Subject: Dispensing pump for vial filling

Hello,

We fill diagnostic reagents into vials and need a single-channel peristaltic dispensing pump for doses from 1 µL to 10 mL. Our own controller will command it. We expect to take about 300 a year.

Doses up to 100 µL have to run at 100 vials a minute. From 50 µL upwards they should repeat within 2 % after calibration. With the finest tube, the smallest step may be 0.1 µL. The outlet sees up to 1 bar, and nothing may drip between doses.

Our standard tube is silicone, 3.1 mm bore with a 1.6 mm wall. We also use bores from 0.8 to 6.4 mm in that wall, and a 0.92 mm wall from 0.5 mm bore. Only the tube set may touch the liquid, and it is autoclaved at 121 °C. Operators change it several times a shift, without tools and with no more than 30 N of hand force. The pump must not run under power with its head open.

The pumps stand side by side at 100 mm pitch, so each may be 95 mm wide, 165 mm high and 210 mm deep when ready to run, hoses and plugs not counted. They get carried to the balance, so please stay under 3.2 kg. They are screwed down from below with M4 screws on a pattern 50 mm across by 80 mm deep. Supply is 24 V DC on a 5.5 × 2.1 mm barrel plug. Commands are Modbus over RS485, with up to 16 pumps chained by RJ45 leads. Liquid drips on them and they are wiped with 70 % ethanol; we ask for IP31.

We can pay about €1,500 a pump, with no separate payment for tooling. I understand you are a general instrument maker with machining, sheet metal, printing and electronics assembly in house, and that you buy castings, mouldings, extrusions, springs and coatings from the usual subcontractors.

Regards,
Head of filling operations

## Design

**What the pinch has to carry**

1. The pinch between roller and track is the pump's only valve, so its load sizes the head. I estimate 130 N on the track from the standard tube and 210 N from the 6.4 mm bore, both at 1.5 bar. That is half as much pressure again as asked. These loads are to be tested.

**Microlitres from a turning rotor**

2. *Direct drive.* A 0.5 mm bore has 0.196 mm² of area, and the tube lies at about 24 mm radius. A turn therefore gives at most 0.196 × 2π × 24 = 30 µL. A 1.8° stepper at 16 microsteps makes 3,200 steps a turn, or 0.01 µL each. A gearbox would add backlash and cost for resolution nobody asked for.

3. *Eight rollers.* The track spans 136° and the rollers stand 45° apart, so three always pinch a 1.6 mm wall. Six would leave two at some angles. Ten on the same 18.5 mm radius would leave only 1.4 mm between 10 mm rollers, and the tube little length to reopen in.

4. *Roller length.* The 6.4 mm tube flattens to about π × 6.4 / 2 + 3.2 = 13.3 mm, so the rollers are 13.9 mm long. The rotor's flanges stand 1 mm above them and keep the tube on.

**Fitting a 100 mm pitch**

5. *Motor behind the rotor.* Side by side, a 49 mm rotor and a 56.4 mm motor need 105 mm, over the limit. Stacked, they fit the height but need a belt and tensioner. In line, one helical coupling does the job.

6. *Overhung rotor.* It comes off forwards for washing with one M4 screw. The tube plane is 15.5 mm ahead of the front 608 bearing's centre. At 254 N the 8 mm shaft sees 254 × 15.5 / 50 = 79 MPa there. At the drive pin's cross hole it is 254 × 8.75 / 29 = 77 MPa, which the notch about doubles; 303 bears some 240 MPa in rotating bending.

**Shutting the tube without crushing it**

7. *Gap.* The track stands 2.6 mm from the rollers, against 3.2 mm for two walls. The bore shuts and the rubber is squeezed by 19 %.

8. *Sliding block.* A block hinged at one end of the track would stay put at the hinge and move twice as far at the other end as in the middle. A block on two guide rods moves evenly left and right.

9. *Springs set the force, a stop sets the gap.* Two springs, about 127 N each, lift a yoke from which rods and block hang. The yoke lands on a fixed stop. The springs' 254 N exceeds the 210 N of the worst tube, yet a hard lump can still push the block away. Friction in the rods' bushes eats into the 44 N between them; it has to be worked out, and the springs made stronger if the yoke would stop short.

10. *Crank and link.* A 7 mm crank and 25 mm link raise the spring carrier 11.3 mm over 120° of lever. The last 2 mm load the springs, so the block itself moves 9.3 mm. This opens 10.9 mm between flange and track at the bottom, enough for the 9.6 mm tube. Towards the track's ends the opening narrows to 5.1 mm, and the soft tube has to be pressed past the flange there. Shut, the crank rests 8° past dead centre, and the springs hold it there.

11. *Two walls, two stops.* The yoke's stop is an eccentric of 0.55 mm throw. Half a turn changes the gap to 1.5 mm for the 0.92 mm wall. A fine screw would let each operator choose a different gap, and so a different dose. At both ends the load passes through the eccentric's axis and cannot turn it. The selector's front end is a flat grip, 8 mm wide, that passes through a slot in the front plate. The plate therefore goes on only with the selector at one end or the other, and keeps it there.

**Holding the tube, guarding the rotor, shedding drips**

12. Rollers drag the tube towards the outlet. Each 316 connector has a 3 mm collar in a 3.2 mm slot, which takes that pull; whether the barbs keep their grip on the tube is to be tested. Sprung acetal holders steady both legs.

13. The front plate sits on two dowels and two magnet pairs, so it needs no tool. An inductive sensor 0.2 mm behind it enables the motor driver. Nothing senses the lever, so a plate that ended beside it would let the pump turn unclamped. The plate therefore reaches across the lever's path: it comes off before the clamp opens, and goes on after the clamp is shut.

14. A gutter on the head catches drips at the case's top seam, and a folded roof covers the board. Vents are 2.4 mm wide, under the 2.5 mm probe of IP3X.

**Making 300 a year without tooling**

- *Head body, front plate, block, lever, carrier, motor mount:* milled 6061, anodised. A die-cast head would still need its bearing seats and bores machined, and the price leaves no room for a die. Inside corners take cutter radii.
- *Rotor and its flange:* turned 6061; dowels line up the axle holes.
- *Shafts, rods, selector, rollers, axles, posts, spacers, connectors:* turned stainless; the rods have thread reliefs.
- *Link, yoke, index disc:* laser-cut; the eyes of link and yoke are drilled afterwards.
- *Case, roof, tray:* 1.5 mm 5052, laser-cut and folded where needed. The case is spot-welded, then anodised, then given its clinch nuts.
- *Tube holders:* milled acetal.
- *Bought:* size 23 stepper, coupling, sensors, bearings, bushes, magnets, pins, fasteners, O-ring, wave spring and tube. The other springs are coiled and the board is made to order.

**Assembly from the clamp outwards**

1. Press dowels and bushes into the head; glue in its magnets.
2. Fit crankshaft, lever and selector, then carrier with link.
3. Add springs, yoke, rods, clips and nuts; screw on the block; fit the guard sensor.
4. Fit front bearing, shaft, spacer, wave spring and rear bearing, then motor mount, index disc and coupling.
5. Add motor and index sensor. Try the rotor on and trim the gap to gauge pins with the rods' nuts.
6. Fit tray, board, leads and drip roof; slide on the case and close the rear panel.
7. Fit holders, rotor, tube set and front plate. Run in and weigh doses.

**Check against the brief**

- *Volume, 300 a year:* met; no piece needs a mould or die.
- *Doses, 1 µL to 10 mL:* the step works out at 0.01 µL, but the finest tube still lacks connectors. The range, and 2 % from 50 µL, are to be tested. The index disc has one tooth per roller, so the controller can allow for roller lift-off.
- *100 vials a minute:* to be tested. The standard tube gives an estimated 0.56 mL a turn, so 100 µL takes about 0.18 turn.
- *1 bar and no drip:* to be tested. The thin wall is the weak case. With one roller at the bottom it is squeezed 18 %, but the neighbours at 45° squeeze only 2 %, so one pinch does the sealing.
- *Tube range:* missed except for the 3.1 mm bore, because the connector fits no other. The track takes both walls, but other bores need other barbs on the same collar. Their sizes, and how to make one fine enough for the 0.5 mm bore, are to be worked out. The 9.6 mm tube is 0.6 mm tight in its 9 mm channels, which have to be widened.
- *Only the set wetted, 121 °C:* met by 316 and by silicone, which bears about 200 °C.
- *No tools:* met. Between walls a screwdriver slot would miss, so the selector has its grip. With the lever open only the O-ring drags on it, by an estimated 38 N × 0.5 × 4 mm = 76 N mm. The grip's flats are 6.6 mm wide, so that is 76 / 6.6 = 11.5 N at each edge.
- *30 N by hand:* with the standard tube the lever needs 188 N × 4.9 mm / 78.6 mm = 11.7 N, or about 17 N with friction and 22 N with dry pivots; wider tubes are to be tested, as is the push that takes a tube past the flange. Four magnet pairs would hold the front plate with an estimated 42 N. It has two, diagonally opposite, which leaves 42 / 2 = 21 N pulled straight, or about 12 N peeled by one post; whether the plate stays on when knocked is to be tested.
- *No power with the head open:* to be tested. The front plate's sensor enables the driver, and the plate guards the clamp. With the plate on, the lever meets its edge after 30°. The carrier has then sunk 0.6 of the 2 mm that load the springs, so the yoke still rests on its stop under about 225 N. A lever left fully open props the plate's right side 10 mm off. That is 10 × 8 / 79 + 0.2 = 1.2 mm at the sensor, which sees aluminium only to about 0.6 mm.
- *Size:* met, 85.3 of 95 mm wide over the lever, 148 of 165 mm high, 184.4 of 210 mm deep from posts to rear screws. In use the lever swings 45 mm out in front.
- *Mass:* met, 2.85 of 3.2 kg.
- *Mounting:* met, four blind M4 nuts on 50 × 80 mm.
- *24 V, RS485 chain:* the rear has openings for one jack and two RJ45 sockets; Modbus and a chain of 16 are to be tested.
- *IP31 and ethanol:* to be tested.
- *€1,500:* not costed; parts and shop hours have to be priced before release. Direct drive, a folded case and no tooling serve it.

Three further points have to be settled first. The tube pushes the block 19.5 mm ahead of the rods, so they bend as well as pull; their stress, and how far the gap opens, must be worked out. A hard lump under one roller can load its axle to yield, or beyond it if the lump is off centre. The axles must therefore change from 303 to the crankshaft's 17-4PH, which yields at about three times the stress. The motor's torque falls towards 600 rpm, so that speed is for priming, if tests show that the motor doesn't stall there.

The model that follows still lacks the barbs for other bores, the wider channels and the 17-4PH axles. I hold back its release until they are in, and no trial with operators starts before the plate's guard over the clamp has been tested.

design.py (build123d, millimetres) builds the pieces and their assembly, and ends with product, the parts list, where each made piece names the folder of its shop programs. Its other words: bodies: what moves as one, the first standing still; joins: how the copies of a body hold; joints: a tree, each at 0 in the pose drawn; after: joints that move first; holds_by: the pair that keeps a setting, or hand, or load; loose: taken away before the rest moves; stops: copies that meet at the end of a range; loops: pins that close a linkage; followers: pushed along until they touch; springs: their two ends; cables: drawn only; order: each copy with the way it comes from, and how far; show: about six seconds of the product at work; along: threaded on before the wire is fixed; tube: a soft hose that may be pinched shut; yearly: how many are made in a year; spec: the ratings, loads, sizes and flows of such a product; harnesses: wires and cables with their ends, holds and runs, cut to length. Part 1 of 2:

FILE: design.py
"""Microliter peristaltic dispensing pump: an eight-roller head on a size 23 stepper drive."""
from math import cos, radians, sin, sqrt, tan

from build123d import *


# Outside
WIDTH, HEIGHT, LENGTH = 85, 148, 174
SIDE = WIDTH / 2
PLATE_T, HEAD_BACK = 3, 48.5
RECESS_X = 36.5  # floor of the lever's recess
NOTCH_Y, CHEEK_Z = 29, 15.5
BEVEL, EDGE_BREAK = 1.2, 0.3
AXIS_Z, SHOULDER_Z = 50, 59
LOBE_R, FLARE = 24.7, 22
WINDOW_D, PLATE_BEVEL = 12, 0.8
POST_D, POST_L, POST_INSET = 7.5, 8, 4.25
POST_HOLE, POST_SEAT_D = 3.2, 5.9  # ISO 273 fine, so that the shank centres the screw's head in its seat
POSTS = [(x, 115) for x in (POST_INSET - SIDE, RECESS_X - POST_INSET)]
PIN_D, PIN_L, PIN_HOLE = 6, 12, 5.97
PINS = [(0, 143, 0), (-36, 70, 1.2)]  # x, z and y of the end
MAGNET_D, MAGNET_T, MAGNETS = 8, 2, [(-15, 77.5), (15, 141)]  # two pairs, so that a hand pulls the plate off with 21 N
GUARD_X, GUARD_Y, GUARD_Z, GUARD_THREAD = -34.5, PLATE_T + 0.2, 89, 11  # the sensor that sees the front plate

# Rotor and track
ROLLERS, ROLLER_D, ROLLER_L, PITCH_R = 8, 10, 13.9, 18.5
TUBE_BORE, TUBE_WALL, TUBE_Y = 3.1, 1.6, 14  # size 16 pump tube
TUBE_R = TUBE_BORE / 2 + TUBE_WALL
GAP = 2.6  # 0.81 of two walls; the gap selector takes it down to 1.5 for tube of 0.92 wall
SQUEEZE = 2 * TUBE_WALL - GAP  # of the walls, once the bore is shut
TRACK_R = PITCH_R + ROLLER_D / 2 + GAP
LOOP_R = TRACK_R + SQUEEZE - TUBE_R
ROTOR_D, ROTOR_L, FLANGE_T, RIM_BEVEL = 49, 20, 2.5, 0.8  # the flanges stand 1 over the rollers and keep the tube on them
CORE_D, HUB_D, BOSS_T, CORE_HOLE_R = 25, 11, 2.5, 9.5
ROTOR_Y, CORE_L = TUBE_Y - ROTOR_L / 2, ROTOR_L - FLANGE_T
SMALL_BEARING, MAIN_BEARING = (3, 4.3, 7, 3), (8, 12.5, 22, 7)  # 683 and 608: bore, inner ring, outside, width
ROLLER_SEAT_D, AXLE_HOLE, AXLE_FLOAT, AXLE_MIDDLE_D, SLIP = 6.99, 2, 0.2, 4, 0.02
AXLE_STEPS = [(ROLLER_L - AXLE_FLOAT) / 2 - SMALL_BEARING[3], (ROTOR_L - AXLE_FLOAT) / 2 - FLANGE_T, (ROTOR_L - AXLE_FLOAT) / 2]  # from its middle
SMALL_PIN_D, SMALL_PIN_HOLE, DRIVE_PIN_D, DRIVE_PIN_L = 3, 2.97, 2, 14
SHAFT_D, SEAT_D, BEARING_W = MAIN_BEARING[0], MAIN_BEARING[2], MAIN_BEARING[3]
CHAMBER_Y, CHAMBER_R, LIP_D = 25, 25.5, 19.5
BEARING_YS = (26, 38.5)
BEARING_GAP = BEARING_YS[1] - BEARING_YS[0] - BEARING_W
SHAFT_Y, COLLAR_Y, SHAFT_FIT_D = 8, ROTOR_Y + ROTOR_L, SHAFT_D - 0.01  # g6
DRIVE_PIN_Y = COLLAR_Y - FLANGE_T / 2
AXLE_HOLES = [tuple(p.position)[:2] for p in PolarLocations(PITCH_R, ROLLERS)]
CORE_PINS, CORE_SCREWS = ([tuple(p.position)[:2] for p in PolarLocations(CORE_HOLE_R, 2, angle)] for angle in (40, 110))

# Drive
SPIGOT_Y, MOTOR_Y, MOUNT_W, MOUNT_WALL = 45.6, 109, 60, 6
MOUNT_SCREWS = [(x, z) for x in (-13, 13) for z in (-7, 7)]
PILOT_D, MOTOR_HOLES, MOTOR_W, MOTOR_L, MOTOR_SHAFT_D = 38.1, 47.14, 56.4, 56, 6.35  # NEMA 23
MOTOR_SCREWS = [(x * MOTOR_HOLES / 2, z * MOTOR_HOLES / 2) for x in (-1, 1) for z in (-1, 1)]
DISC_Y, DISC_T, DISC_D, DISC_ROOT_D = 56.5, 3, 32, 24
THREAD_YS, SHAFT_END, FLAT_R, FLAT_L = (57.5, 65), 74, 2.7, 8
DISC_FLAT_R = 3.3
COUPLING_Y, COUPLING_D, COUPLING_L, GRUB_YS = 66, 25, 30, (70, 92)  # each shaft ends 8 in, short of the helix
SENSOR_Y, SENSOR_Z, SENSOR_L = DISC_Y + DISC_T / 2, AXIS_Z + DISC_D / 2 + 0.6, 26
MOUNT_TOP = AXIS_Z + MOUNT_W / 2
ACCESS_Y, ACCESS_L, ACCESS_W = 81, 32, 12
RELIEF_Z, RELIEF_DEPTH = 14, 3.5  # room in the mount for crank and link

# Lever
PIVOT_Y, PIVOT_Z, HUB_R, SWING = 40, 77, 7, 120
LEVER_X, LEVER_T = RECESS_X + 0.3, 6
LEVER_FRONT = [(-HUB_R, 0), (-HUB_R, -14.5), (-39.5, -54), (-39.5, -75)]
LEVER_BACK = [(-35, -75), (-35, -56.5), (HUB_R, -19), (HUB_R, 0)]
STUB_D, STUB_FLATS, STUB_PLAY = 7, 5.5, 0.04
SLIT_W, SLIT_L, SLIT_END_D, CLAMP_Z = 1.6, 14.5, 3.5, -9

# Toggle and pressure block
CRANK_R, CRANK_LEAN, CRANK_D, CRANK_X, CRANK_T = 7, 20, 21, 2.9, 5  # shut, it rests 8 degrees past dead centre
JOURNAL_D, NECK_D, NECK_XS, CRANK_BUSH = 7.95, 6, (17.5, 27.5), (8, 10, 6)
ROD_X, ROD_Y, ROD_D, ROD_BUSH, ROD_SEAT = 22.5, 33.5, 5.95, (6, 7, 10), 3
LINK_L, LINK_T, LINK_R, LINK_PIN_D, LINK_PIN_HOLE = 25, 5, 4.5, 4, 3.97
CRANK_PIN = (PIVOT_Y - CRANK_R * sin(radians(CRANK_LEAN)), PIVOT_Z + CRANK_R * cos(radians(CRANK_LEAN)))
WRIST_Z = CRANK_PIN[1] + sqrt(LINK_L**2 - (ROD_Y - CRANK_PIN[0]) ** 2)  # the wrist pin lies in the plane of rods and springs
CARRIER_W, CARRIER_ZS, ARCH_X, ARCH_Z = 12, (-12.5, -2.5), 16.5, -8.5  # heights from the wrist pin
FORK_W, FORK_TOP, FORK_SLOT, FORK_SLOT_TOP = 16, 10, 5.3, 5
OVERTRAVEL, SPRING_L, SPRING_D, SPRING_WIRE = 2, 18, 10.5, 1.8
BLOCK_ZS, BLOCK_BACK, BLOCK_PLAY = (12, 57.6), NOTCH_Y - 0.4, 0.4
TONGUE_W, TONGUE_ZS, TONGUE_BACK = 56, (17, 27), 39
BAY_W, BAY_ZS, BAY_BACK = 58, (7, 28.5), 40
ROOM_X, ROOM_ZS, ROOM_Y, NICHE_X, NICHE_TOP, LUG_XS, LUG_TOP = 30, (63, 143), 26.5, -38, 110, (8, 15), 85
CORNER_R = 3.2
ROD_Z, CLIP_T, CLIP_GROOVE_D = TONGUE_ZS[1] - ROD_SEAT, 0.7, 5
CLIP_Z, SPRING_Z = WRIST_Z + CARRIER_ZS[0] - OVERTRAVEL - CLIP_T, WRIST_Z + CARRIER_ZS[1]
YOKE_Z, YOKE_W, YOKE_T, YOKE_HOLE = SPRING_Z + SPRING_L, 10, 5, 5.3
ROD_L, ROD_THREAD_L, ROD_RELIEF, TOMMY_Z, TOMMY_D = YOKE_Z - 1 - ROD_Z, 13, 1.3, 86, 2.5

# Gap selector: an eccentric that stops the yoke, turned from the front through half a turn
SELECTOR_D, SELECTOR_PLAY, SELECTOR_YS, ECCENTRIC_Y, ECCENTRIC_D, THROW = 8, 0.04, (-4, 39), 28, 6.5, 0.55
SELECTOR_Z = YOKE_Z + YOKE_T + ECCENTRIC_D / 2 + THROW
DIAL_R, DIAL_FLOOR, POINTER_R, POINTER_L = 8.8, 10, 7, 10
GRIP_T, GRIP_L, GRIP_SLOT = 4.4, PLATE_T + 0.3 - SELECTOR_YS[0], (10, 5.4)  # the flat grip, and its slot in the front plate
POINTER_Y = DIAL_FLOOR - 0.1 - SMALL_PIN_D / 2
O_RING_Y, O_RING_BORE, O_RING_CORD, O_RING_GROOVE, SELECTOR_CLIP_D = 15, 5.5, 1.5, 2, 6
MOUTH_D, LEAD_IN_D, LEAD_IN_ANGLE = 10, 9, 20  # the O-ring passes the mouth freely and is squeezed by the cone, ISO 3601-2
LEAD_IN_L = (LEAD_IN_D - SELECTOR_D) / 2 / tan(radians(LEAD_IN_ANGLE))
SELECTOR_GROOVES = [(O_RING_Y - O_RING_GROOVE / 2, O_RING_BORE, O_RING_GROOVE), (ROOM_Y + 0.05, SELECTOR_CLIP_D, CLIP_T + 0.05)]  # start, diameter, width

# Tube channels and holders
CHANNEL_XS, CHANNEL_Y = (21, 30), 21
TUBE_X = CHANNEL_XS[1] - TUBE_R
COLLAR_Z, COLLAR_D, COLLAR_T, COLLAR_SLOT_D, COLLAR_SLOT_H = 128.5, 14.7, 3, 15, 3.2
BARB_L, BARB_D, BARB_TIP_D, BARB_CONE, STEM_D, CONNECTOR_BORE = 9, 4, 2.9, 4, 3.4, 1.8
BARB_ROOM, BARB_ROOM_RAMP = 2.5, 5  # the channels widen beside the barbs, over which size 17 tube is 11 across
HOLDER_ZS, HOLDER_H, HOLDER_L, POCKET_END = {-1: 91.5, 1: 110.5}, 16, 28, -9  # staggered, so that each has a long guide
HOLDER_FRONT, HOLDER_FACE, HOLDER_BACK = (y - TUBE_Y for y in (PLATE_T + 0.3, CHANNEL_Y - 11.9, CHANNEL_Y - 0.1))
VEE_DEPTH, RAMP_Y, RAMP_ANGLE, HORN_W, THUMB_XS, HORN_TOP = 1.5, -1.8, 30, 6, (-19.5, -16.5), -0.5
NOSE_X = TUBE_X - sqrt(TUBE_R**2 - VEE_DEPTH**2)
HOLDER_RANGE = (-5.2, 3.1)  # the vee shuts on tube of 1.9 outside, and draws back out of the channel
HOLDER_SCREW_X, HOLDER_SCREW_Z, HOLDER_SHOULDER = 15.5, 3.8, (4, 12)
HOLDER_SPRING_D, HOLDER_SPRING_WIRE, HOLDER_SPRING_SEAT, HOLDER_SPRING_Y, HOLDER_SPRING_Z = 5, 0.5, 6, -0.8, -2.4
HOLDER_SPRING_L = NOSE_X - HOLDER_SPRING_SEAT - POCKET_END

# Case
SHEET, BEND_R = 1.5, 1.5
FOLD = SHEET + BEND_R
INNER, CASE_BACK = SIDE - SHEET, LENGTH - SHEET
VENT_Y, VENT_L, VENT_W, VENT_Z, VENT_PITCH, VENTS = 107.5, 56, 2.4, 15, 5.6, 4
JIG_NOTCHES = [(72.5, HEIGHT), (152.5, HEIGHT), (147.5, 0), (LENGTH, 18), (LENGTH, HEIGHT - 18)]
TAB_W, TAB_YS, TAB_XS, TAB_RELIEF = 11, (59.5, 160.5), (-22, 22), 1.2
FLANGE_H, FLANGE_HOLE_H, BASE_LIP_W, BASE_TAB_W, BASE_TAB_H, BASE_TAB_YS = 15, 9, 54, 18, 18, (67, 154)
LEDGE_X, LEDGE_L, LEDGE_TOP, GUTTER_W, GUTTER_DEPTH = INNER - 0.1, 4, HEIGHT - SHEET - 0.1, 2, 1.8
ROOF_X, ROOF_Z, ROOF_LIP_L, ROOF_LIP_H, ROOF_SCREW_X = 39, HEIGHT - FLANGE_H - 0.5, 100, 9, 34
GASKET_T, ROOF_NUT_L = 3.5, 4  # the roof's nuts are standoffs, on which the rear panel lands with the foam squeezed to 2.5
ROOF_BACK, ROOF_SCREW_Z = CASE_BACK + SHEET - ROOF_NUT_L, ROOF_Z - FLANGE_HOLE_H
CASE_SCREW_X, MOUNTING_HOLES = 32.5, [(x, y) for x in (-25, 25) for y in (70, 150)]
CLINCH_D, CLINCH_M4_D = 4.2, 5.4
TRAY_W, TRAY_Y, TRAY_SCREWS, LEAD_Y, TIE_Y = 68, 97.5, [(-14, 103), (14, 103)], 156, 132
BOARD_W, BOARD_L, BOARD_T, BOARD_Y, BOARD_Z = 64, 70, 1.6, 137, MOUNT_TOP + 8
BOARD_HOLES = [(x, y) for x in (-27.5, 27.5) for y in (-30, 26)]
BUS_XS, BUS_PEG_Y, JACK_X, MOTOR_PLUG, SENSOR_PLUG, GUARD_PLUG = (-15.2, 1.6), 29.4, 18, (-12, 5), (12, -29), (-8, -30)
SOCKET_WINDOWS = [(sum(BUS_XS) / 2, 7, 33.4, 15), (JACK_X, 5.7, 10.4, 12.4)]  # x, height over the board, size
PANEL_SCREWS = [(x, z) for x in TAB_XS for z in (FLANGE_HOLE_H, MOUNT_TOP + SHEET - FLANGE_HOLE_H, HEIGHT - FLANGE_HOLE_H)]
ROOF_NUTS = [(x, ROOF_SCREW_Z) for x in TAB_XS]
OUTLET_ZS, OUTLET_L = (107, 111, 115), 64

TAP_DRILL, SUNK_HEAD_D = {3: 2.5, 4: 3.3, 5: 4.5}, {3: 6.72, 4: 8.96}
BOTH = (-1, 1)
LEFT, RIGHT, FORE, AFT, DOWN, UP = (-1, 0, 0), (1, 0, 0), (0, -1, 0), (0, 1, 0), (0, 0, -1), (0, 0, 1)
ON_BASE = (Align.CENTER, Align.CENTER, Align.MIN)


def at(x, y, z, way=UP):
    """A place whose z points the given way."""
    return Location(Plane((x, y, z), x_dir=UP if way[2] == 0 else RIGHT, z_dir=way))


def front(y):
    return Plane.XZ.offset(-y)


def span(xs, ys, radius=0, mode=Mode.ADD):
    """A rectangle between two pairs of limits."""
    with Locations((sum(xs) / 2, sum(ys) / 2)):
        size = abs(xs[1] - xs[0]), abs(ys[1] - ys[0])
        return RectangleRounded(*size, radius, mode=mode) if radius else Rectangle(*size, mode=mode)


def drill(places, d, depth):
    with Locations(*places):
        Cylinder(d / 2, depth, align=ON_BASE, mode=Mode.SUBTRACT)


def tap(places, d, depth):
    """A blind thread with its deeper core hole."""
    drill(places, d, depth)
    drill(places, TAP_DRILL[d], depth + 2)


def near(sketch, *points):
    return [sketch.vertices().sort_by_distance(p)[0] for p in points]


def turned(*outline):
    """A round piece from its (radius, z) outline."""
    with BuildPart() as piece:
        with BuildSketch(Plane.XZ):
            Polygon(*outline, align=None)
        revolve(axis=Axis.Z)
    return piece.part


def ring(bore, outside, length):
    return turned((bore / 2, 0), (outside / 2, 0), (outside / 2, length), (bore / 2, length))


def u_shape(radius, top):
    """A circle round the rotor that flares out along its tangents up to a height."""
    x, z = radius * cos(radians(FLARE)), AXIS_Z - radius * sin(radians(FLARE))
    wide = x + (top - z) * tan(radians(FLARE))
    with BuildSketch() as shape:
        with BuildLine():
            ThreePointArc((-x, z), (0, AXIS_Z - radius), (x, z))
            Polyline((x, z), (wide, top), (-wide, top), (-x, z))
        make_face()
    return shape.sketch


def recess_outline():
    """The lever's recess in y and z. The lever stops on the nose below and on the lip above."""
    pivot = Vector(PIVOT_Y, PIVOT_Z)
    knee, tip = (pivot + Vector(p).rotate(Axis.Z, -SWING) for p in LEVER_FRONT[2:])
    low, high = (pivot + Vector(p) for p in LEVER_BACK[1:3])
    corner, wall, room = knee - (tip - knee).normalized() * 2.5, PIVOT_Y + HUB_R + 0.5, HUB_R + 0.5
    nose, heel, crown = low + (high - low).normalized() * 7.5, (wall, high.Y - 0.6), (wall, PIVOT_Z + room / 2)
    with BuildSketch() as recess:
        Polygon((-10, -5), (NOTCH_Y, -5), (NOTCH_Y, CHEEK_Z), (nose.X, CHEEK_Z), nose, nose + (high - low).normalized() * 5, heel, crown,
                (25, 108.5), corner, tip, (-10, tip.Y), align=None)
        fillet(near(recess, heel, crown), HUB_R)
        fillet(near(recess, corner, (nose.X, CHEEK_Z), nose), CORNER_R)
        fillet(near(recess, (NOTCH_Y, CHEEK_Z)), 2)
    return recess.sketch


def make_head_body():
    with BuildPart() as head:
        with BuildSketch(front(PLATE_T)) as outline:
            span((-SIDE, SIDE), (0, HEIGHT))
            chamfer(outline.vertices().group_by(Axis.Y)[-1], BEVEL)
        extrude(amount=PLATE_T - HEAD_BACK)
        # A ledge pilots the case; its gutter leads drips from the seam to the sides
        with BuildSketch(Plane.YZ):
            span((HEAD_BACK, HEAD_BACK + LEDGE_L), (ROOM_ZS[1], LEDGE_TOP))
            span((HEAD_BACK, HEAD_BACK + GUTTER_W), (LEDGE_TOP - GUTTER_DEPTH, LEDGE_TOP), mode=Mode.SUBTRACT)
        extrude(amount=LEDGE_X, both=True)
        with BuildSketch(Plane.YZ.offset(RECESS_X)):
            add(recess_outline())
        extrude(amount=SIDE, mode=Mode.SUBTRACT)
        # Room for the pressure block, round the boss of the main bearings
        with BuildSketch(front(0)) as notch:
            span((-SIDE, RECESS_X), (0, SHOULDER_Z))
            with Locations((0, AXIS_Z)):
                Circle(20, mode=Mode.SUBTRACT)
            fillet(notch.vertices().filter_by_position(Axis.X, -20, 20).group_by(Axis.Y)[-1], CORNER_R)
        extrude(amount=-NOTCH_Y, mode=Mode.SUBTRACT)
        chamfer(head.edges().filter_by(Axis.Y).sort_by_distance((-SIDE, PLATE_T, SHOULDER_Z))[0], EDGE_BREAK)
        with BuildSketch(front(0)):
            span((-BAY_W / 2, BAY_W / 2), BAY_ZS, CORNER_R)
        extrude(amount=-BAY_BACK, mode=Mode.SUBTRACT)
        # Rotor chamber, tube channels, pockets for the holders, slots for the connectors' collars
        with BuildSketch(front(0)):
            with Locations((0, AXIS_Z)):
                Circle(CHAMBER_R)
            span((-CHANNEL_XS[1], CHANNEL_XS[1]), (AXIS_Z, SHOULDER_Z + 8), CORNER_R)
        extrude(amount=-CHAMBER_Y, mode=Mode.SUBTRACT)
        with BuildSketch(front(0)) as channels:
            span(CHANNEL_XS, (SHOULDER_Z, HEIGHT))
            tip = COLLAR_T / 2 + BARB_L
            with Locations((CHANNEL_XS[1], COLLAR_Z)):
                Polygon((0, -tip - BARB_ROOM_RAMP), (BARB_ROOM, -tip), (BARB_ROOM, tip), (0, tip + BARB_ROOM_RAMP), align=None)
            fillet(channels.vertices().group_by(Axis.X)[-1], CORNER_R)
            mirror(about=Plane.YZ)
            for s, z in HOLDER_ZS.items():
                span((s * POCKET_END, s * (CHANNEL_XS[1] - 1)), (z - HOLDER_H / 2 - 0.15, z + HOLDER_H / 2 + 0.15), CORNER_R)
        extrude(amount=-CHANNEL_Y, mode=Mode.SUBTRACT)
        with BuildSketch(Plane.XY.offset(COLLAR_Z)):
            with Locations(*((s * TUBE_X, 0) for s in BOTH)):
                SlotCenterToCenter(2 * TUBE_Y, COLLAR_SLOT_D, rotation=90)
        extrude(amount=COLLAR_SLOT_H / 2, both=True, mode=Mode.SUBTRACT)
        mouths = head.edges().group_by(Axis.Z)[-1].filter_by(lambda e: abs(e.center().X) < CHANNEL_XS[1] + 0.1 and PLATE_T + 1 < e.center().Y < CHANNEL_Y + 1)
        chamfer(mouths, BEVEL)
        # Room for the toggle, with the lug of the crankshaft's inner bush
        with BuildSketch(front(ROOM_Y)) as room:
            span((-ROOM_X, ROOM_X), ROOM_ZS)
            span((NICHE_X, 0), (ROOM_ZS[0], NICHE_TOP))
            span(LUG_XS, (ROOM_ZS[0], LUG_TOP), mode=Mode.SUBTRACT)
            fillet(room.vertices().filter_by(lambda v: abs(v.Y - LUG_TOP) > 1), CORNER_R)
        extrude(amount=-HEAD_BACK, mode=Mode.SUBTRACT)
        # The selector's pointer swings in a half round, from stop to stop
        with BuildSketch(front(0)) as dial:
            with Locations((0, SELECTOR_Z)):
                Circle(DIAL_R)
            span((-DIAL_R, DIAL_R), (SELECTOR_Z + SMALL_PIN_D / 2, HEIGHT), mode=Mode.SUBTRACT)
            fillet(dial.vertices().group_by(Axis.Y)[-1], 1.6)
            with Locations((0, SELECTOR_Z)):
                Circle(MOUTH_D / 2)
        extrude(amount=-DIAL_FLOOR, mode=Mode.SUBTRACT)
        drill([at(0, 0, SELECTOR_Z, AFT)], SELECTOR_D, ROOM_Y)
        with Locations(at(0, DIAL_FLOOR, SELECTOR_Z, AFT)):
            Cone(LEAD_IN_D / 2, SELECTOR_D / 2, LEAD_IN_L, align=ON_BASE, mode=Mode.SUBTRACT)
        drill([at(GUARD_X, 0, GUARD_Z, AFT)], 5, ROOM_Y)
        drill([at(GUARD_X, PLATE_T + GUARD_THREAD, GUARD_Z, AFT)], 6, ROOM_Y)
        drill([at(0, 0, AXIS_Z, AFT)], LIP_D, HEAD_BACK)
        drill([at(0, BEARING_YS[0], AXIS_Z, AFT)], SEAT_D, HEAD_BACK)
        drill([at(SIDE, PIVOT_Y, PIVOT_Z, LEFT)], CRANK_BUSH[1], SIDE - LUG_XS[0])
        drill([at(s * ROD_X, ROD_Y, 0) for s in BOTH], ROD_BUSH[1], ROOM_ZS[0])
        for x, z, y in PINS:
            drill([at(x, y, z, AFT)], PIN_HOLE, PIN_L + 1)
        drill([at(x, PLATE_T, z, AFT) for x, z in POSTS], 3.3, 1)  # room for the tips of the posts' screws
        drill([at(x, PLATE_T, z, AFT) for x, z in MAGNETS], MAGNET_D + 0.1, MAGNET_T + 0.1)
        drill([at(s * HOLDER_SCREW_X, CHANNEL_Y, z + s * HOLDER_SCREW_Z, AFT) for s, z in HOLDER_ZS.items()], 3, ROOM_Y - CHANNEL_Y)
        tap([at(x, HEAD_BACK, AXIS_Z + z, FORE) for x, z in MOUNT_SCREWS], 3, 8.5)
        tap([at(s * CASE_SCREW_X, HEAD_BACK, FLANGE_HOLE_H, FORE) for s in BOTH], 4, 8)
        tap([at(s * ROOF_SCREW_X, HEAD_BACK, ROOF_SCREW_Z, FORE) for s in BOTH], 3, 8)
    return head.part


def make_front_plate():
    with BuildPart() as plate:
        with BuildSketch(front(0)) as outline:
            span((-SIDE, SIDE), (SHOULDER_Z, HEIGHT))  # across the lever's path, so that the clamp opens only with the plate off
            chamfer(outline.vertices().group_by(Axis.Y)[-1], 3.5)
            chamfer(outline.vertices().group_by(Axis.Y)[0], 1.5)
            add(u_shape(LOBE_R, SHOULDER_Z))
            fillet(near(outline, (-LOBE_R - 5, SHOULDER_Z), (LOBE_R + 5, SHOULDER_Z)), CORNER_R)
        extrude(amount=-PLATE_T)
        drill([at(0, 0, AXIS_Z, AFT)], WINDOW_D, PLATE_T)
        face = plate.faces().sort_by(Axis.Y)[0]
        chamfer(face.outer_wire().edges(), PLATE_BEVEL)
        chamfer(plate.faces().sort_by(Axis.Y)[0].inner_wires()[0].edges(), PLATE_BEVEL)
        for x, z, y in PINS:
            drill([at(x, max(y - 0.3, 0), z, AFT)], PIN_D + 0.1, PLATE_T)
        drill([at(x, PLATE_T, z, FORE) for x, z in MAGNETS], MAGNET_D + 0.1, MAGNET_T + 0.1)
        drill([at(x, 0, z, AFT) for x, z in POSTS], 3, PLATE_T)
        with BuildSketch(front(0)):
            with Locations((0, SELECTOR_Z)):
                SlotOverall(*GRIP_SLOT, rotation=90)  # it keeps the gap selector at either end of its turn
        extrude(amount=-PLATE_T, mode=Mode.SUBTRACT)
    return plate.part


def make_post():
    r, hole, seat = POST_D / 2, POST_HOLE / 2, POST_SEAT_D / 2
    return turned((hole, 0), (r, 0), (r, POST_L - 0.3), (r - 0.3, POST_L), (seat, POST_L), (seat, POST_L - 3), (hole, POST_L - 3))


def make_pressure_block():
    with BuildPart() as block:
        with BuildSketch(front(0)) as outline:
            span((-SIDE, RECESS_X - BLOCK_PLAY), BLOCK_ZS)
            chamfer(outline.vertices().group_by(Axis.Y)[0], 4)
            chamfer(outline.vertices().group_by(Axis.Y)[-1], EDGE_BREAK)
            add(u_shape(TRACK_R, BLOCK_ZS[1]), mode=Mode.SUBTRACT)
            fillet(near(outline, (-TRACK_R - 5, BLOCK_ZS[1]), (TRACK_R + 5, BLOCK_ZS[1])), 2)
        extrude(amount=-BLOCK_BACK)
        with BuildSketch(front(BLOCK_BACK)):
            span((-TONGUE_W / 2, TONGUE_W / 2), TONGUE_ZS, CORNER_R)  # it dams the track, so that a leak runs out at the front
        extrude(amount=BLOCK_BACK - TONGUE_BACK)
        rods = [at(s * ROD_X, ROD_Y, TONGUE_ZS[1], DOWN) for s in BOTH]
        drill(rods, ROD_BUSH[0], ROD_SEAT)
        drill(rods, 3.4, 12)
    return block.part


def make_lever():
    with BuildPart() as lever:
        with BuildSketch(Plane.YZ) as outline:
            with BuildLine():
                Polyline(*LEVER_FRONT, *LEVER_BACK)
                ThreePointArc((HUB_R, 0), (0, HUB_R), (-HUB_R, 0))
            make_face()
            fillet(near(outline, *LEVER_FRONT[1:3], LEVER_BACK[1]), CORNER_R)
            fillet(near(outline, LEVER_BACK[2]), HUB_R)
            fillet(near(outline, LEVER_FRONT[3], LEVER_BACK[0]), 1)
        extrude(amount=LEVER_T)
        with BuildSketch(Plane.YZ):
            Circle(STUB_D / 2)
            Rectangle(STUB_FLATS, STUB_D, mode=Mode.INTERSECT)
            span((-SLIT_W / 2, SLIT_W / 2), (-SLIT_L, 0))
            with Locations((0, -SLIT_L)):
                Circle(SLIT_END_D / 2)
        extrude(amount=LEVER_T, mode=Mode.SUBTRACT)
        screw = [at(LEVER_T / 2, -HUB_R, CLAMP_Z, AFT)]
        drill(screw, 3, 2 * HUB_R)
        drill(screw, 3.2, HUB_R)
    return lever.part


def make_crankshaft():
    """Along z, from the crank's face; x is up when the lever is shut."""
    neck, stub, end = [x - CRANK_X for x in NECK_XS], LEVER_X - CRANK_X, LEVER_X + LEVER_T - CRANK_X
    r, tip = JOURNAL_D / 2, (STUB_D - STUB_PLAY) / 2
    with BuildPart() as shaft:
        add(turned((0, 0), (CRANK_D / 2, 0), (CRANK_D / 2, CRANK_T), (r, CRANK_T), (r, neck[0]), (NECK_D / 2, neck[0]), (NECK_D / 2, neck[1]),
                   (r, neck[1]), (r, stub), (tip, stub), (tip, end - 0.4), (tip - 0.4, end), (0, end)))
        with BuildSketch(Plane.XY.offset(stub)):
            span((-STUB_D, STUB_D), ((STUB_FLATS - STUB_PLAY) / 2, STUB_D))
            mirror(about=Plane.XZ)
        extrude(amount=LEVER_T, mode=Mode.SUBTRACT)
        drill([Rot(Z=CRANK_LEAN) * Pos(CRANK_R, 0)], LINK_PIN_HOLE, CRANK_T)
    return shaft.part


def make_link():
    with BuildPart() as link:
        with BuildSketch():
            with Locations((LINK_L / 2, 0)):
                SlotCenterToCenter(LINK_L, 2 * LINK_R)
        extrude(amount=LINK_T)
        drill([(0, 0), (LINK_L, 0)], LINK_PIN_D + 0.03, LINK_T)
    return link.part


def make_carrier():
    """About the wrist pin. Its arch clears the crank."""
    with BuildPart() as carrier:
        with BuildSketch(Plane.XY.offset(CARRIER_ZS[0])):
            SlotCenterToCenter(2 * ROD_X, CARRIER_W)
        extrude(amount=FORK_TOP - CARRIER_ZS[0])
        with BuildSketch(Plane.XZ):
            span((FORK_W / 2, ROD_X + CARRIER_W), (CARRIER_ZS[1], FORK_TOP))
            span((0, ARCH_X), (CARRIER_ZS[0], ARCH_Z))
            span((0, FORK_SLOT / 2), (ARCH_Z, FORK_SLOT_TOP))
            mirror(about=Plane.YZ)
        extrude(amount=CARRIER_W, both=True, mode=Mode.SUBTRACT)
        drill([(s * ROD_X, 0, CARRIER_ZS[0]) for s in BOTH], ROD_BUSH[1], ROD_BUSH[2])
        drill([at(-FORK_W / 2, 0, 0, RIGHT)], LINK_PIN_HOLE, FORK_W)
    return carrier.part


def make_guide_rod():
    r, groove, neck, end = ROD_D / 2, CLIP_Z - ROD_Z, CLIP_GROOVE_D / 2, ROD_L + ROD_THREAD_L
    with BuildPart() as rod:
        add(turned((0, 0), (r, 0), (r, groove - 0.05), (neck, groove - 0.05), (neck, groove + CLIP_T), (r, groove + CLIP_T),  # DIN 6799 groove
                   (r, ROD_L), (1.9, ROD_L), (1.9, ROD_L + ROD_RELIEF), (2.5, ROD_L + ROD_RELIEF), (2.5, end - 0.5), (2, end), (0, end)))
        tap([(0, 0)], 3, 7)
        drill([at(0, -r, TOMMY_Z - ROD_Z, AFT)], TOMMY_D, ROD_D)  # a bar in it holds the rod against nut and screw
    return rod.part


def make_yoke():
    """The springs hold it under the rods' nuts, with which the maker trims the gap."""
    with BuildPart() as yoke:
        with BuildSketch():
            SlotCenterToCenter(2 * ROD_X + 2, YOKE_W)
        extrude(amount=YOKE_T)
        drill([(s * ROD_X, 0) for s in BOTH], YOKE_HOLE, YOKE_T)
    return yoke.part


def make_gap_selector():
    """z is the product's y; x is up when it is set for tube of 1.6 wall."""
    r = (SELECTOR_D - SELECTOR_PLAY) / 2
    with BuildPart() as selector:
        add(turned((0, SELECTOR_YS[0]), (r - 0.4, SELECTOR_YS[0]), (r, SELECTOR_YS[0] + 0.4), (r, ECCENTRIC_Y), (0, ECCENTRIC_Y)))
        for y, d, width in SELECTOR_GROOVES:
            add(Pos(0, 0, y) * ring(d, SELECTOR_D, width), mode=Mode.SUBTRACT)
        with Locations((-THROW, 0, ECCENTRIC_Y)):
            Cylinder(ECCENTRIC_D / 2, SELECTOR_YS[1] - ECCENTRIC_Y, align=ON_BASE)
        with Locations(*((0, s * (GRIP_T + SELECTOR_D) / 2, SELECTOR_YS[0]) for s in BOTH)):
            Box(SELECTOR_D, SELECTOR_D, GRIP_L, align=ON_BASE, mode=Mode.SUBTRACT)
        drill([at(0, -r, POINTER_Y, AFT)], SMALL_PIN_HOLE, SELECTOR_D)
    return selector.part


def countersink(places, d):
    """For an ISO 10642 screw; each place points into the metal."""
    with Locations(*places):
        Cone(SUNK_HEAD_D[d] / 2, d / 2, (SUNK_HEAD_D[d] - d) / 2, align=ON_BASE, mode=Mode.SUBTRACT)


def make_rotor():
    """Front flange and core, along z from the flange's face."""
    r, core, boss = ROTOR_D / 2, CORE_D / 2, HUB_D / 2
    with BuildPart() as rotor:
        add(turned((0, -BOSS_T), (boss, -BOSS_T), (boss, 0), (r, 0), (r, FLANGE_T - RIM_BEVEL), (r - RIM_BEVEL, FLANGE_T),
                   (core, FLANGE_T), (core, CORE_L), (0, CORE_L)))
        drill([(0, 0, FLANGE_T)], SHAFT_D, CORE_L)
        drill([(0, 0, -BOSS_T)], 4.5, CORE_L)
        countersink([(0, 0, -BOSS_T)], 4)
        drill(AXLE_HOLES, AXLE_HOLE, FLANGE_T)
        drill([at(x, y, CORE_L, DOWN) for x, y in CORE_PINS], SMALL_PIN_HOLE, 7)
        tap([at(x, y, CORE_L, DOWN) for x, y in CORE_SCREWS], 3, 7)
    return rotor.part


def make_rotor_flange():
    """The rear flange, along z from its inner face. The shaft's pin drives it by the slot."""
    with BuildPart() as flange:
        Cylinder(ROTOR_D / 2, FLANGE_T, align=ON_BASE)
        chamfer(flange.edges().sort_by(Axis.Z)[0], RIM_BEVEL)
        with BuildSketch():
            Circle(SHAFT_D / 2 + 0.1)
            SlotCenterToCenter(DRIVE_PIN_L, DRIVE_PIN_D + 0.04)
        extrude(amount=FLANGE_T, mode=Mode.SUBTRACT)
        drill(AXLE_HOLES, AXLE_HOLE, FLANGE_T)
        drill(CORE_PINS, SMALL_PIN_D + SLIP, FLANGE_T)
        drill(CORE_SCREWS, 3.4, FLANGE_T)
        countersink([at(x, y, FLANGE_T, DOWN) for x, y in CORE_SCREWS], 3)
    return flange.part


def make_roller_axle():
    """About its middle. It slips into the bearings and the flanges, and its shoulders locate them."""
    radii = [d / 2 for d in (AXLE_MIDDLE_D, SMALL_BEARING[0] - SLIP, AXLE_HOLE - SLIP)]
    half = [(radii[0], AXLE_STEPS[0]), (radii[1], AXLE_STEPS[0]), (radii[1], AXLE_STEPS[1]), (radii[2], AXLE_STEPS[1]),
            (radii[2], AXLE_STEPS[2] - 0.3), (radii[2] - 0.3, AXLE_STEPS[2]), (0, AXLE_STEPS[2])]
    return turned(*half, *((r, -z) for r, z in reversed(half)))


def make_roller():
    r, seat, deep = ROLLER_D / 2, ROLLER_SEAT_D / 2, SMALL_BEARING[3]
    return turned((seat, 0), (r - 0.3, 0), (r, 0.3), (r, ROLLER_L - 0.3), (r - 0.3, ROLLER_L), (seat, ROLLER_L),
                  (seat, ROLLER_L - deep), (3, ROLLER_L - deep), (3, deep), (seat, deep))


def make_rotor_shaft():
    """z is the product's y. One screw in its front end holds the rotor against its collar."""
    step, r, fit, collar = THREAD_YS[1], MOTOR_SHAFT_D / 2, SHAFT_FIT_D / 2, HUB_D / 2
    stub = (SHAFT_D - SLIP) / 2
    with BuildPart() as shaft:
        add(turned((0, SHAFT_Y), (stub - 0.4, SHAFT_Y), (stub, SHAFT_Y + 0.4), (stub, COLLAR_Y), (collar, COLLAR_Y), (collar, BEARING_YS[0]),
                   (fit, BEARING_YS[0]), (fit, step - 0.8), (r, step), (r, SHAFT_END - 0.4), (r - 0.4, SHAFT_END), (0, SHAFT_END)))
        tap([(0, 0, SHAFT_Y)], 4, 7)
        drill([at(-collar, 0, DRIVE_PIN_Y, RIGHT)], DRIVE_PIN_D, HUB_D)
        with BuildSketch(Plane.YZ.offset(FLAT_R)):
            span((-r, r), (SHAFT_END - FLAT_L, SHAFT_END))
        with BuildSketch(Plane.YZ.offset(DISC_FLAT_R)):
            span((-r, r), (DISC_Y - 0.5, step))
        extrude(amount=r, mode=Mode.SUBTRACT)
    return shaft.part


def make_bearing_spacer():
    return ring(SHAFT_D + 0.1, HUB_D, BEARING_GAP)


def make_disc_spacer():
    return ring(SHAFT_D + 0.1, HUB_D, DISC_Y - BEARING_YS[1] - BEARING_W)


def make_index_disc():
    """One tooth for each roller."""
    with BuildPart() as disc:
        with BuildSketch():
            with PolarLocations(DISC_D / 4, ROLLERS):
                Rectangle(DISC_D / 2, 5)
            Circle(DISC_ROOT_D / 2)
            Circle(DISC_D / 2, mode=Mode.INTERSECT)
            with BuildSketch(mode=Mode.SUBTRACT):
                Circle(SHAFT_D / 2 + 0.1)
                span((DISC_FLAT_R + 0.1, SHAFT_D), (-SHAFT_D, SHAFT_D), mode=Mode.SUBTRACT)
        extrude(amount=DISC_T)
    return disc.part


def make_motor_mount():
    """About the rotor's axis."""
    half = MOUNT_W / 2
    with BuildPart() as mount:
        with BuildSketch(front(HEAD_BACK)):
            Rectangle(MOUNT_W, MOUNT_W)
        extrude(amount=HEAD_BACK - MOTOR_Y)
        with BuildSketch(front(HEAD_BACK)):
            span((-half, half), (RELIEF_Z, half))
        extrude(amount=-RELIEF_DEPTH, mode=Mode.SUBTRACT)
        with BuildSketch(front(HEAD_BACK)):
            Circle(SEAT_D / 2 - 0.02)
        extrude(amount=HEAD_BACK - SPIGOT_Y)
        floor = HEAD_BACK + MOUNT_WALL
        drill([at(0, floor, 0, AFT)], PILOT_D + 0.05, MOTOR_Y)
        drill([at(0, SPIGOT_Y, 0, AFT)], 17, MOTOR_Y)
        drill([at(x, floor, z, FORE) for x, z in MOUNT_SCREWS], 3.4, MOUNT_WALL)
        drill([at(x, floor, z, FORE) for x, z in MOUNT_SCREWS], 6.5, 3.2)
        tap([at(x, MOTOR_Y, z, FORE) for x, z in MOTOR_SCREWS], 4, 9)
        tap([at(x, y, half, DOWN) for x, y in TRAY_SCREWS], 3, 6.5)
        drill([at(0, SENSOR_Y, half, DOWN)], 5, half - DISC_D / 2)
        with BuildSketch(Plane.XY.offset(half)):
            with Locations((0, ACCESS_Y)):
                SlotOverall(ACCESS_L, ACCESS_W, rotation=90)
        extrude(amount=-half, mode=Mode.SUBTRACT)
    return mount.part


def make_tube_holder():
    """About the middle of its nose, whose vee opens toward x. A fingertip lies between the horn and the tab."""
    half, ramp = HOLDER_H / 2, (RAMP_Y - HOLDER_FRONT) * tan(radians(RAMP_ANGLE))
    with BuildPart() as holder:
        with BuildSketch(front(HOLDER_FACE)) as outline:
            span((-HOLDER_L, 0), (-half, half))
            fillet(outline.vertices().group_by(Axis.X)[0], CORNER_R)
            with Locations((HOLDER_SCREW_X - NOSE_X + sum(HOLDER_RANGE) / 2, HOLDER_SCREW_Z)):
                SlotCenterToCenter(HOLDER_RANGE[1] - HOLDER_RANGE[0] - 0.2, HOLDER_SHOULDER[0] + 0.2, mode=Mode.SUBTRACT)
        extrude(amount=HOLDER_FACE - HOLDER_BACK)
        with BuildSketch(front(HOLDER_FACE)):
            span((-HORN_W, 0), (-half, HORN_TOP))
            span(THUMB_XS, (-half, HORN_TOP), 1)
        extrude(amount=HOLDER_FACE - HOLDER_FRONT)
        with BuildSketch():
            Polygon((-VEE_DEPTH, 0), (0, -VEE_DEPTH), (0, VEE_DEPTH), align=None)
            Polygon((-ramp, HOLDER_FRONT), (0, HOLDER_FRONT), (0, RAMP_Y), align=None)  # lead-in
        extrude(amount=half, both=True, mode=Mode.SUBTRACT)
        drill([at(-HOLDER_SPRING_SEAT, HOLDER_SPRING_Y, HOLDER_SPRING_Z, LEFT)], HOLDER_SPRING_D + 0.3, HOLDER_L)
    return holder.part


def make_connector():
    """A barbed union for 3.1 bore tube; its collar keeps the tube from creeping. Other bores take other barbs on the same collar."""
    z, tip = COLLAR_T / 2, COLLAR_T / 2 + BARB_L
    half = [(COLLAR_D / 2, z), (STEM_D / 2, z), (STEM_D / 2, tip - BARB_CONE - 0.5), (BARB_D / 2, tip - BARB_CONE - 0.5),
            (BARB_D / 2, tip - BARB_CONE), (BARB_TIP_D / 2, tip), (CONNECTOR_BORE / 2, tip)]
    return turned(*half, *((r, -h) for r, h in reversed(half)))


def flange(width, height):
    """A flange folded up from a sheet that ends at x = 0."""
    with BuildPart() as fold:
        with BuildSketch(Plane.XZ):
            with Locations((0, FOLD)):
                Circle(FOLD)
                Circle(BEND_R, mode=Mode.SUBTRACT)
            span((0, FOLD), (0, FOLD), mode=Mode.INTERSECT)
            span((BEND_R, FOLD), (FOLD, height))
        extrude(amount=width / 2, both=True)
    return fold.part


def folded(flat, flanges):
    """A flat with flanges: root, heading, width, height, and holes as (place along it, diameter)."""
    with BuildPart() as sheet:
        extrude(flat, amount=SHEET)
        for root, heading, width, height, holes in flanges:
            place = Pos(*root) * Rot(Z=heading)
            add(place * flange(width, height))
            for along, d in holes:
                drill([place * at(BEND_R, along, FLANGE_HOLE_H, RIGHT)], d, SHEET)
    return sheet.part


def notched(start, flanges, holes=(), half=INNER, end=CASE_BACK):
    """A flat across the case, notched and relieved for its flanges."""
    with BuildSketch() as flat:
        span((-half, half), (start, end))
        for root, heading, width, *_ in flanges:
            with Locations(Pos(*root) * Rot(Z=heading)):
                span((0, 2 * FOLD), (-width / 2 - TAB_RELIEF, width / 2 + TAB_RELIEF), mode=Mode.SUBTRACT)
                for s in BOTH:
                    span((-0.5, FOLD), (s * width / 2, s * (width / 2 + TAB_RELIEF)), mode=Mode.SUBTRACT)
        for hole in holes:
            with Locations(hole):
                Circle(CLINCH_M4_D / 2, mode=Mode.SUBTRACT)
    return flat.sketch, flanges


def top_cover_layout():
    """Upside down, as it is folded."""
    tabs = [((s * (INNER - FOLD), y), 90 - s * 90, TAB_W, FLANGE_H, []) for s in BOTH for y in TAB_YS]
    return notched(HEAD_BACK + 0.3, tabs + [((x, CASE_BACK - FOLD), 90, TAB_W, FLANGE_H, [(0, CLINCH_D)]) for x in TAB_XS])


def base_layout():
    tabs = [((s * (INNER - FOLD), y), 90 - s * 90, BASE_TAB_W, BASE_TAB_H, []) for s in BOTH for y in BASE_TAB_YS]
    lips = [((0, HEAD_BACK + FOLD), -90, 2 * (INNER - FOLD), FLANGE_H, [(-CASE_SCREW_X, 4.5), (CASE_SCREW_X, 4.5)]),
            ((0, CASE_BACK - FOLD), 90, BASE_LIP_W, FLANGE_H, [(x, CLINCH_D) for x in TAB_XS])]
    return notched(HEAD_BACK, lips + tabs, MOUNTING_HOLES)


def drip_roof_layout():
    """Upside down, as it is folded. It ties the top of the case to the head, and sheds what drips through the cover's reliefs beside the board."""
    ends = [((0, HEAD_BACK + FOLD), -90, 2 * ROOF_X, FLANGE_H, [(s * ROOF_SCREW_X, 3.4) for s in BOTH]),
            ((0, ROOF_BACK - FOLD), 90, 2 * ROOF_X, FLANGE_H, [(x, CLINCH_D) for x in TAB_XS])]
    lips = [((s * (ROOF_X - FOLD), (HEAD_BACK + ROOF_BACK) / 2), 90 - s * 90, ROOF_LIP_L, ROOF_LIP_H, []) for s in BOTH]
    return notched(HEAD_BACK, ends + lips, half=ROOF_X, end=ROOF_BACK)


def board_tray_layout():
    """Upside down, as it is folded."""
    with BuildSketch() as flat:
        span((-TRAY_W / 2, TRAY_W / 2), (TRAY_Y, CASE_BACK - FOLD))
        with Locations(*TRAY_SCREWS):
            Circle(1.7, mode=Mode.SUBTRACT)
        with Locations(*((x, BOARD_Y + y) for x, y in BOARD_HOLES)):
            Circle(CLINCH_D / 2, mode=Mode.SUBTRACT)
        with Locations((TRAY_W / 2 - 4, TIE_Y)):
            SlotOverall(6, 2.4, rotation=90, mode=Mode.SUBTRACT)  # for the tie of the motor's leads
    return flat.sketch, [((0, CASE_BACK - FOLD), 90, TRAY_W, FLANGE_H, [(x, CLINCH_D) for x in TAB_XS])]


def make_top_cover():
    return folded(*top_cover_layout())


def make_base():
    return folded(*base_layout())


def make_drip_roof():
    return folded(*drip_roof_layout())


def make_roof_gasket():
    with BuildPart() as gasket:
        with BuildSketch():
            span((-ROOF_X, ROOF_X), (ROOF_Z - FLANGE_H, ROOF_Z - FOLD), 1)
            with Locations(*ROOF_NUTS):
                Circle(CLINCH_D / 2 + 0.4, mode=Mode.SUBTRACT)
        extrude(amount=GASKET_T)
    return gasket.part


def make_board_tray():
    return folded(*board_tray_layout())


def make_side_panel():
    with BuildPart() as panel:
        with BuildSketch():
            span((HEAD_BACK + 0.3, LENGTH), (0, HEIGHT))
            with Locations(*((VENT_Y, VENT_Z + k * VENT_PITCH) for k in range(VENTS))):
                SlotOverall(VENT_L, VENT_W, mode=Mode.SUBTRACT)
            for y, z in JIG_NOTCHES:
                with Locations((y, z)):
                    SlotOverall(4, 1.2, rotation=0 if y == LENGTH else 90, mode=Mode.SUBTRACT)
        extrude(amount=SHEET)
    return panel.part


def make_rear_panel():
    with BuildPart() as panel:
        with BuildSketch():
            span((0.1 - INNER, INNER - 0.1), (0, HEIGHT))
            with Locations(*PANEL_SCREWS):
                Circle(1.8, mode=Mode.SUBTRACT)
            with Locations(*ROOF_NUTS):
                Circle(1.7, mode=Mode.SUBTRACT)
            with Locations(*((0, z) for z in OUTLET_ZS)):
                SlotOverall(OUTLET_L, VENT_W, mode=Mode.SUBTRACT)
            for x, z, w, h in SOCKET_WINDOWS:
                with Locations((x, BOARD_Z + BOARD_T + z)):
                    RectangleRounded(w, h, 0.5, mode=Mode.SUBTRACT)
        extrude(amount=SHEET)
    return panel.part


def make_driver_board():
    with BuildPart() as board:
        Box(BOARD_W, BOARD_L, BOARD_T, align=ON_BASE)
        drill(BOARD_HOLES, 3.2, BOARD_T)
        drill([(x + s * 11.43 / 2, BUS_PEG_Y) for x in BUS_XS for s in BOTH], 3.2, BOARD_T)  # pegs of the RJ45 sockets
    return board.part


def make_block_spring():
    return ring(SPRING_D - 2 * SPRING_WIRE, SPRING_D, SPRING_L)


def make_holder_spring():
    return ring(HOLDER_SPRING_D - 2 * HOLDER_SPRING_WIRE, HOLDER_SPRING_D, HOLDER_SPRING_L)


# Bought parts


def pump_tube():  # drawn round where the rollers flatten it
    """The rollers stand into it by its bore, and the shut block by the squeeze of its walls."""
    r, top = LOOP_R, COLLAR_Z - COLLAR_T / 2
    x, z = r * cos(radians(FLARE)), AXIS_Z - r * sin(radians(FLARE))
    bend = z + (TUBE_X - x) / tan(radians(FLARE))
    with BuildPart() as tube:
        with BuildLine(front(TUBE_Y)) as path:
            FilletPolyline((-TUBE_X, top), (-TUBE_X, bend), (-x, z), radius=25)
            ThreePointArc((-x, z), (0, AXIS_Z - r), (x, z))
            FilletPolyline((x, z), (TUBE_X, bend), (TUBE_X, top), radius=25)
        with BuildSketch(Plane((-TUBE_X, TUBE_Y, top))):
            Circle(TUBE_R)
            Circle(TUBE_BORE / 2, mode=Mode.SUBTRACT)
        sweep(path=path.wire())
    return tube.part

def screw(d, length, head_d, head_h, key, shoulder=(0, 0)):
    with BuildPart() as part:
        Cylinder(head_d / 2, head_h, align=ON_BASE)
        chamfer(part.edges().sort_by(Axis.Z)[-1], d / 12)
        with Locations(at(0, 0, 0, DOWN)):
            Cylinder(d / 2, length, align=ON_BASE)
            if shoulder[0]:
                Cylinder(shoulder[0] / 2, shoulder[1], align=ON_BASE)
        with BuildSketch(Plane.XY.offset(head_h)):
            RegularPolygon(key / 2, 6, major_radius=False)
        extrude(amount=-0.55 * head_h, mode=Mode.SUBTRACT)
    return part.part


def cap_screw(d, length):
    return screw(d, length, *{3: (5.5, 3, 2.5), 4: (7, 4, 3)}[d])


def sunk_screw(d, length):
    r = SUNK_HEAD_D[d] / 2
    with BuildPart() as part:
        add(turned((0, -length), (d / 2, -length), (d / 2, d / 2 - r), (r, 0), (0, 0)))
        with BuildSketch():
            RegularPolygon({3: 1, 4: 1.25}[d], 6, major_radius=False)
        extrude(amount=-0.4 * d, mode=Mode.SUBTRACT)
    return part.part


def pan_screw(d, length):
    r, h = {3: (2.8, 2.4), 4: (4, 3.1)}[d]
    with BuildPart() as part:
        add(turned((0, -length), (d / 2, -length), (d / 2, 0), (r, 0), (r, 0.45 * h), (0.57 * r, h), (0, h)))
        with BuildSketch(Plane.XY.offset(h)):
            Rectangle(d, d / 5)
            Rectangle(d / 5, d)
        extrude(amount=-h / 2, mode=Mode.SUBTRACT)
    return part.part


def set_screw(length):
    with BuildPart() as part:
        add(turned((0, -length), (1.55, -length), (2, 0.45 - length), (2, 0), (0, 0)))
        with BuildSketch():
            RegularPolygon(1, 6, major_radius=False)
        extrude(amount=-2.5, mode=Mode.SUBTRACT)
    return part.part


def nut(d, flats, height, collar=0):
    with BuildPart() as part:
        with BuildSketch():
            RegularPolygon(flats / 2, 6, major_radius=False)
        extrude(amount=height)
        Cylinder(flats / 2 - 0.25, height + collar, align=ON_BASE)
        drill([(0, 0)], d, height + collar)
    return part.part


def dowel(d, length):
    c = d / 10
    return turned((0, 0), (d / 2 - c, 0), (d / 2, c), (d / 2, length - c), (d / 2 - c, length), (0, length))


def bush(bore, outside, length):
    return ring(bore, outside + 0.04, length)  # sold oversize, for pressing into an H7 seat


def crank_bush():
    """Its bore is sold chamfered, which clears the radius at the crank's shoulder."""
    with BuildPart() as part:
        add(bush(*CRANK_BUSH))
        chamfer(part.edges().filter_by(GeomType.CIRCLE).group_by(SortBy.RADIUS)[0], EDGE_BREAK)
    return part.part


def clinch_nut(d, shank, body, height):
    return turned((d / 2, -0.9), (shank / 2, -0.9), (shank / 2, 0), (body / 2, 0), (body / 2, height), (d / 2, height))


def blind_nut():
    """M4, closed at its top."""
    return turned((2, -0.9), (CLINCH_M4_D / 2, -0.9), (CLINCH_M4_D / 2, 0), (3.95, 0), (3.95, 2), (2.6, 2), (2.6, 9.5), (0, 9.5), (0, 8), (2, 8))


def e_clip(groove):
    with BuildPart() as clip:
        with BuildSketch():
            Circle(groove / 2 + 3)
            Circle(groove / 2, mode=Mode.SUBTRACT)
            span((0.45 - groove / 2, groove / 2 - 0.45), (-groove - 1, 0), mode=Mode.SUBTRACT)
        extrude(amount=CLIP_T)
    return clip.part


def coupling():
    with BuildPart() as part:
        add(ring(MOTOR_SHAFT_D, COUPLING_D, COUPLING_L))
        drill([at(0, 0, y - COUPLING_Y, RIGHT) for y in GRUB_YS], 4, COUPLING_D / 2)
    return part.part


def motor_body():
    """Its face at z = 0, the shaft toward -z."""
    with BuildPart() as motor:
        with BuildSketch():
            RectangleRounded(MOTOR_W, MOTOR_W, 4)
        extrude(amount=MOTOR_L)
        with BuildSketch(Plane.XY.offset(5)):
            with GridLocations(MOTOR_W, MOTOR_W, 2, 2):
                RectangleRounded(19, 19, 4.5)
        extrude(amount=MOTOR_L, mode=Mode.SUBTRACT)
        with Locations(at(0, 0, 0, DOWN)):
            Cylinder(PILOT_D / 2, 1.6, align=ON_BASE)
        drill(MOTOR_SCREWS, 5, 5)
        drill([(0, 0, -1.6)], MOTOR_SHAFT_D + 0.05, 21.6)
    return motor.part


def motor_shaft():
    with BuildPart() as shaft:
        with Locations((0, 0, -21)):
            Cylinder(MOTOR_SHAFT_D / 2, 40.9, align=ON_BASE)
        with Locations((FLAT_R + 1, 0, -21)):
            Box(2, MOTOR_SHAFT_D, 15, align=ON_BASE, mode=Mode.SUBTRACT)
    return shaft.part


ROLLER_AXES = [(PITCH_R * sin(radians(360 * k / ROLLERS)), AXIS_Z + PITCH_R * cos(radians(360 * k / ROLLERS))) for k in range(ROLLERS)]
ROLLER_Y = TUBE_Y - ROLLER_L / 2
SMALL_BEARINGS = [at(x, y, z, AFT) for x, z in ROLLER_AXES for y in (ROLLER_Y, ROLLER_Y + ROLLER_L - SMALL_BEARING[3])]


def on_axis(y):
    return at(0, y, AXIS_Z, AFT)


def holder_spring_end(side, x):
    return [side * x, TUBE_Y + HOLDER_SPRING_Y, HOLDER_ZS[side] + side * HOLDER_SPRING_Z]


if __name__ == "__main__":
    side_panel, post, roller, rod, holder = make_side_panel(), make_post(), make_roller(), make_guide_rod(), make_tube_holder()
    axle, link_way = make_roller_axle(), (0, ROD_Y - CRANK_PIN[0], WRIST_Z - CRANK_PIN[1])
    magnet = turned((0, 0), (MAGNET_D / 2, 0), (MAGNET_D / 2, MAGNET_T), (0, MAGNET_T))
    assembly = Compound(children=[
        Location() * make_head_body(),  # Head body-1
        Location() * make_front_plate(),  # Front plate-1
        *[at(x, 0, z, FORE) * post for x, z in POSTS],  # Post
        *[at(x, 3 - POST_L, z, FORE) * cap_screw(3, 8) for x, z in POSTS],  # Post screw
        *[at(x, y, z, AFT) * dowel(PIN_D, PIN_L) for x, z, y in PINS],  # Plate pin
        *[at(x, y, z, AFT) * magnet for y in (PLATE_T + 0.1, PLATE_T - MAGNET_T - 0.1) for x, z in MAGNETS],  # Magnet
        at(GUARD_X, GUARD_Y, GUARD_Z, AFT) * dowel(5, SENSOR_L),  # Guard sensor-1
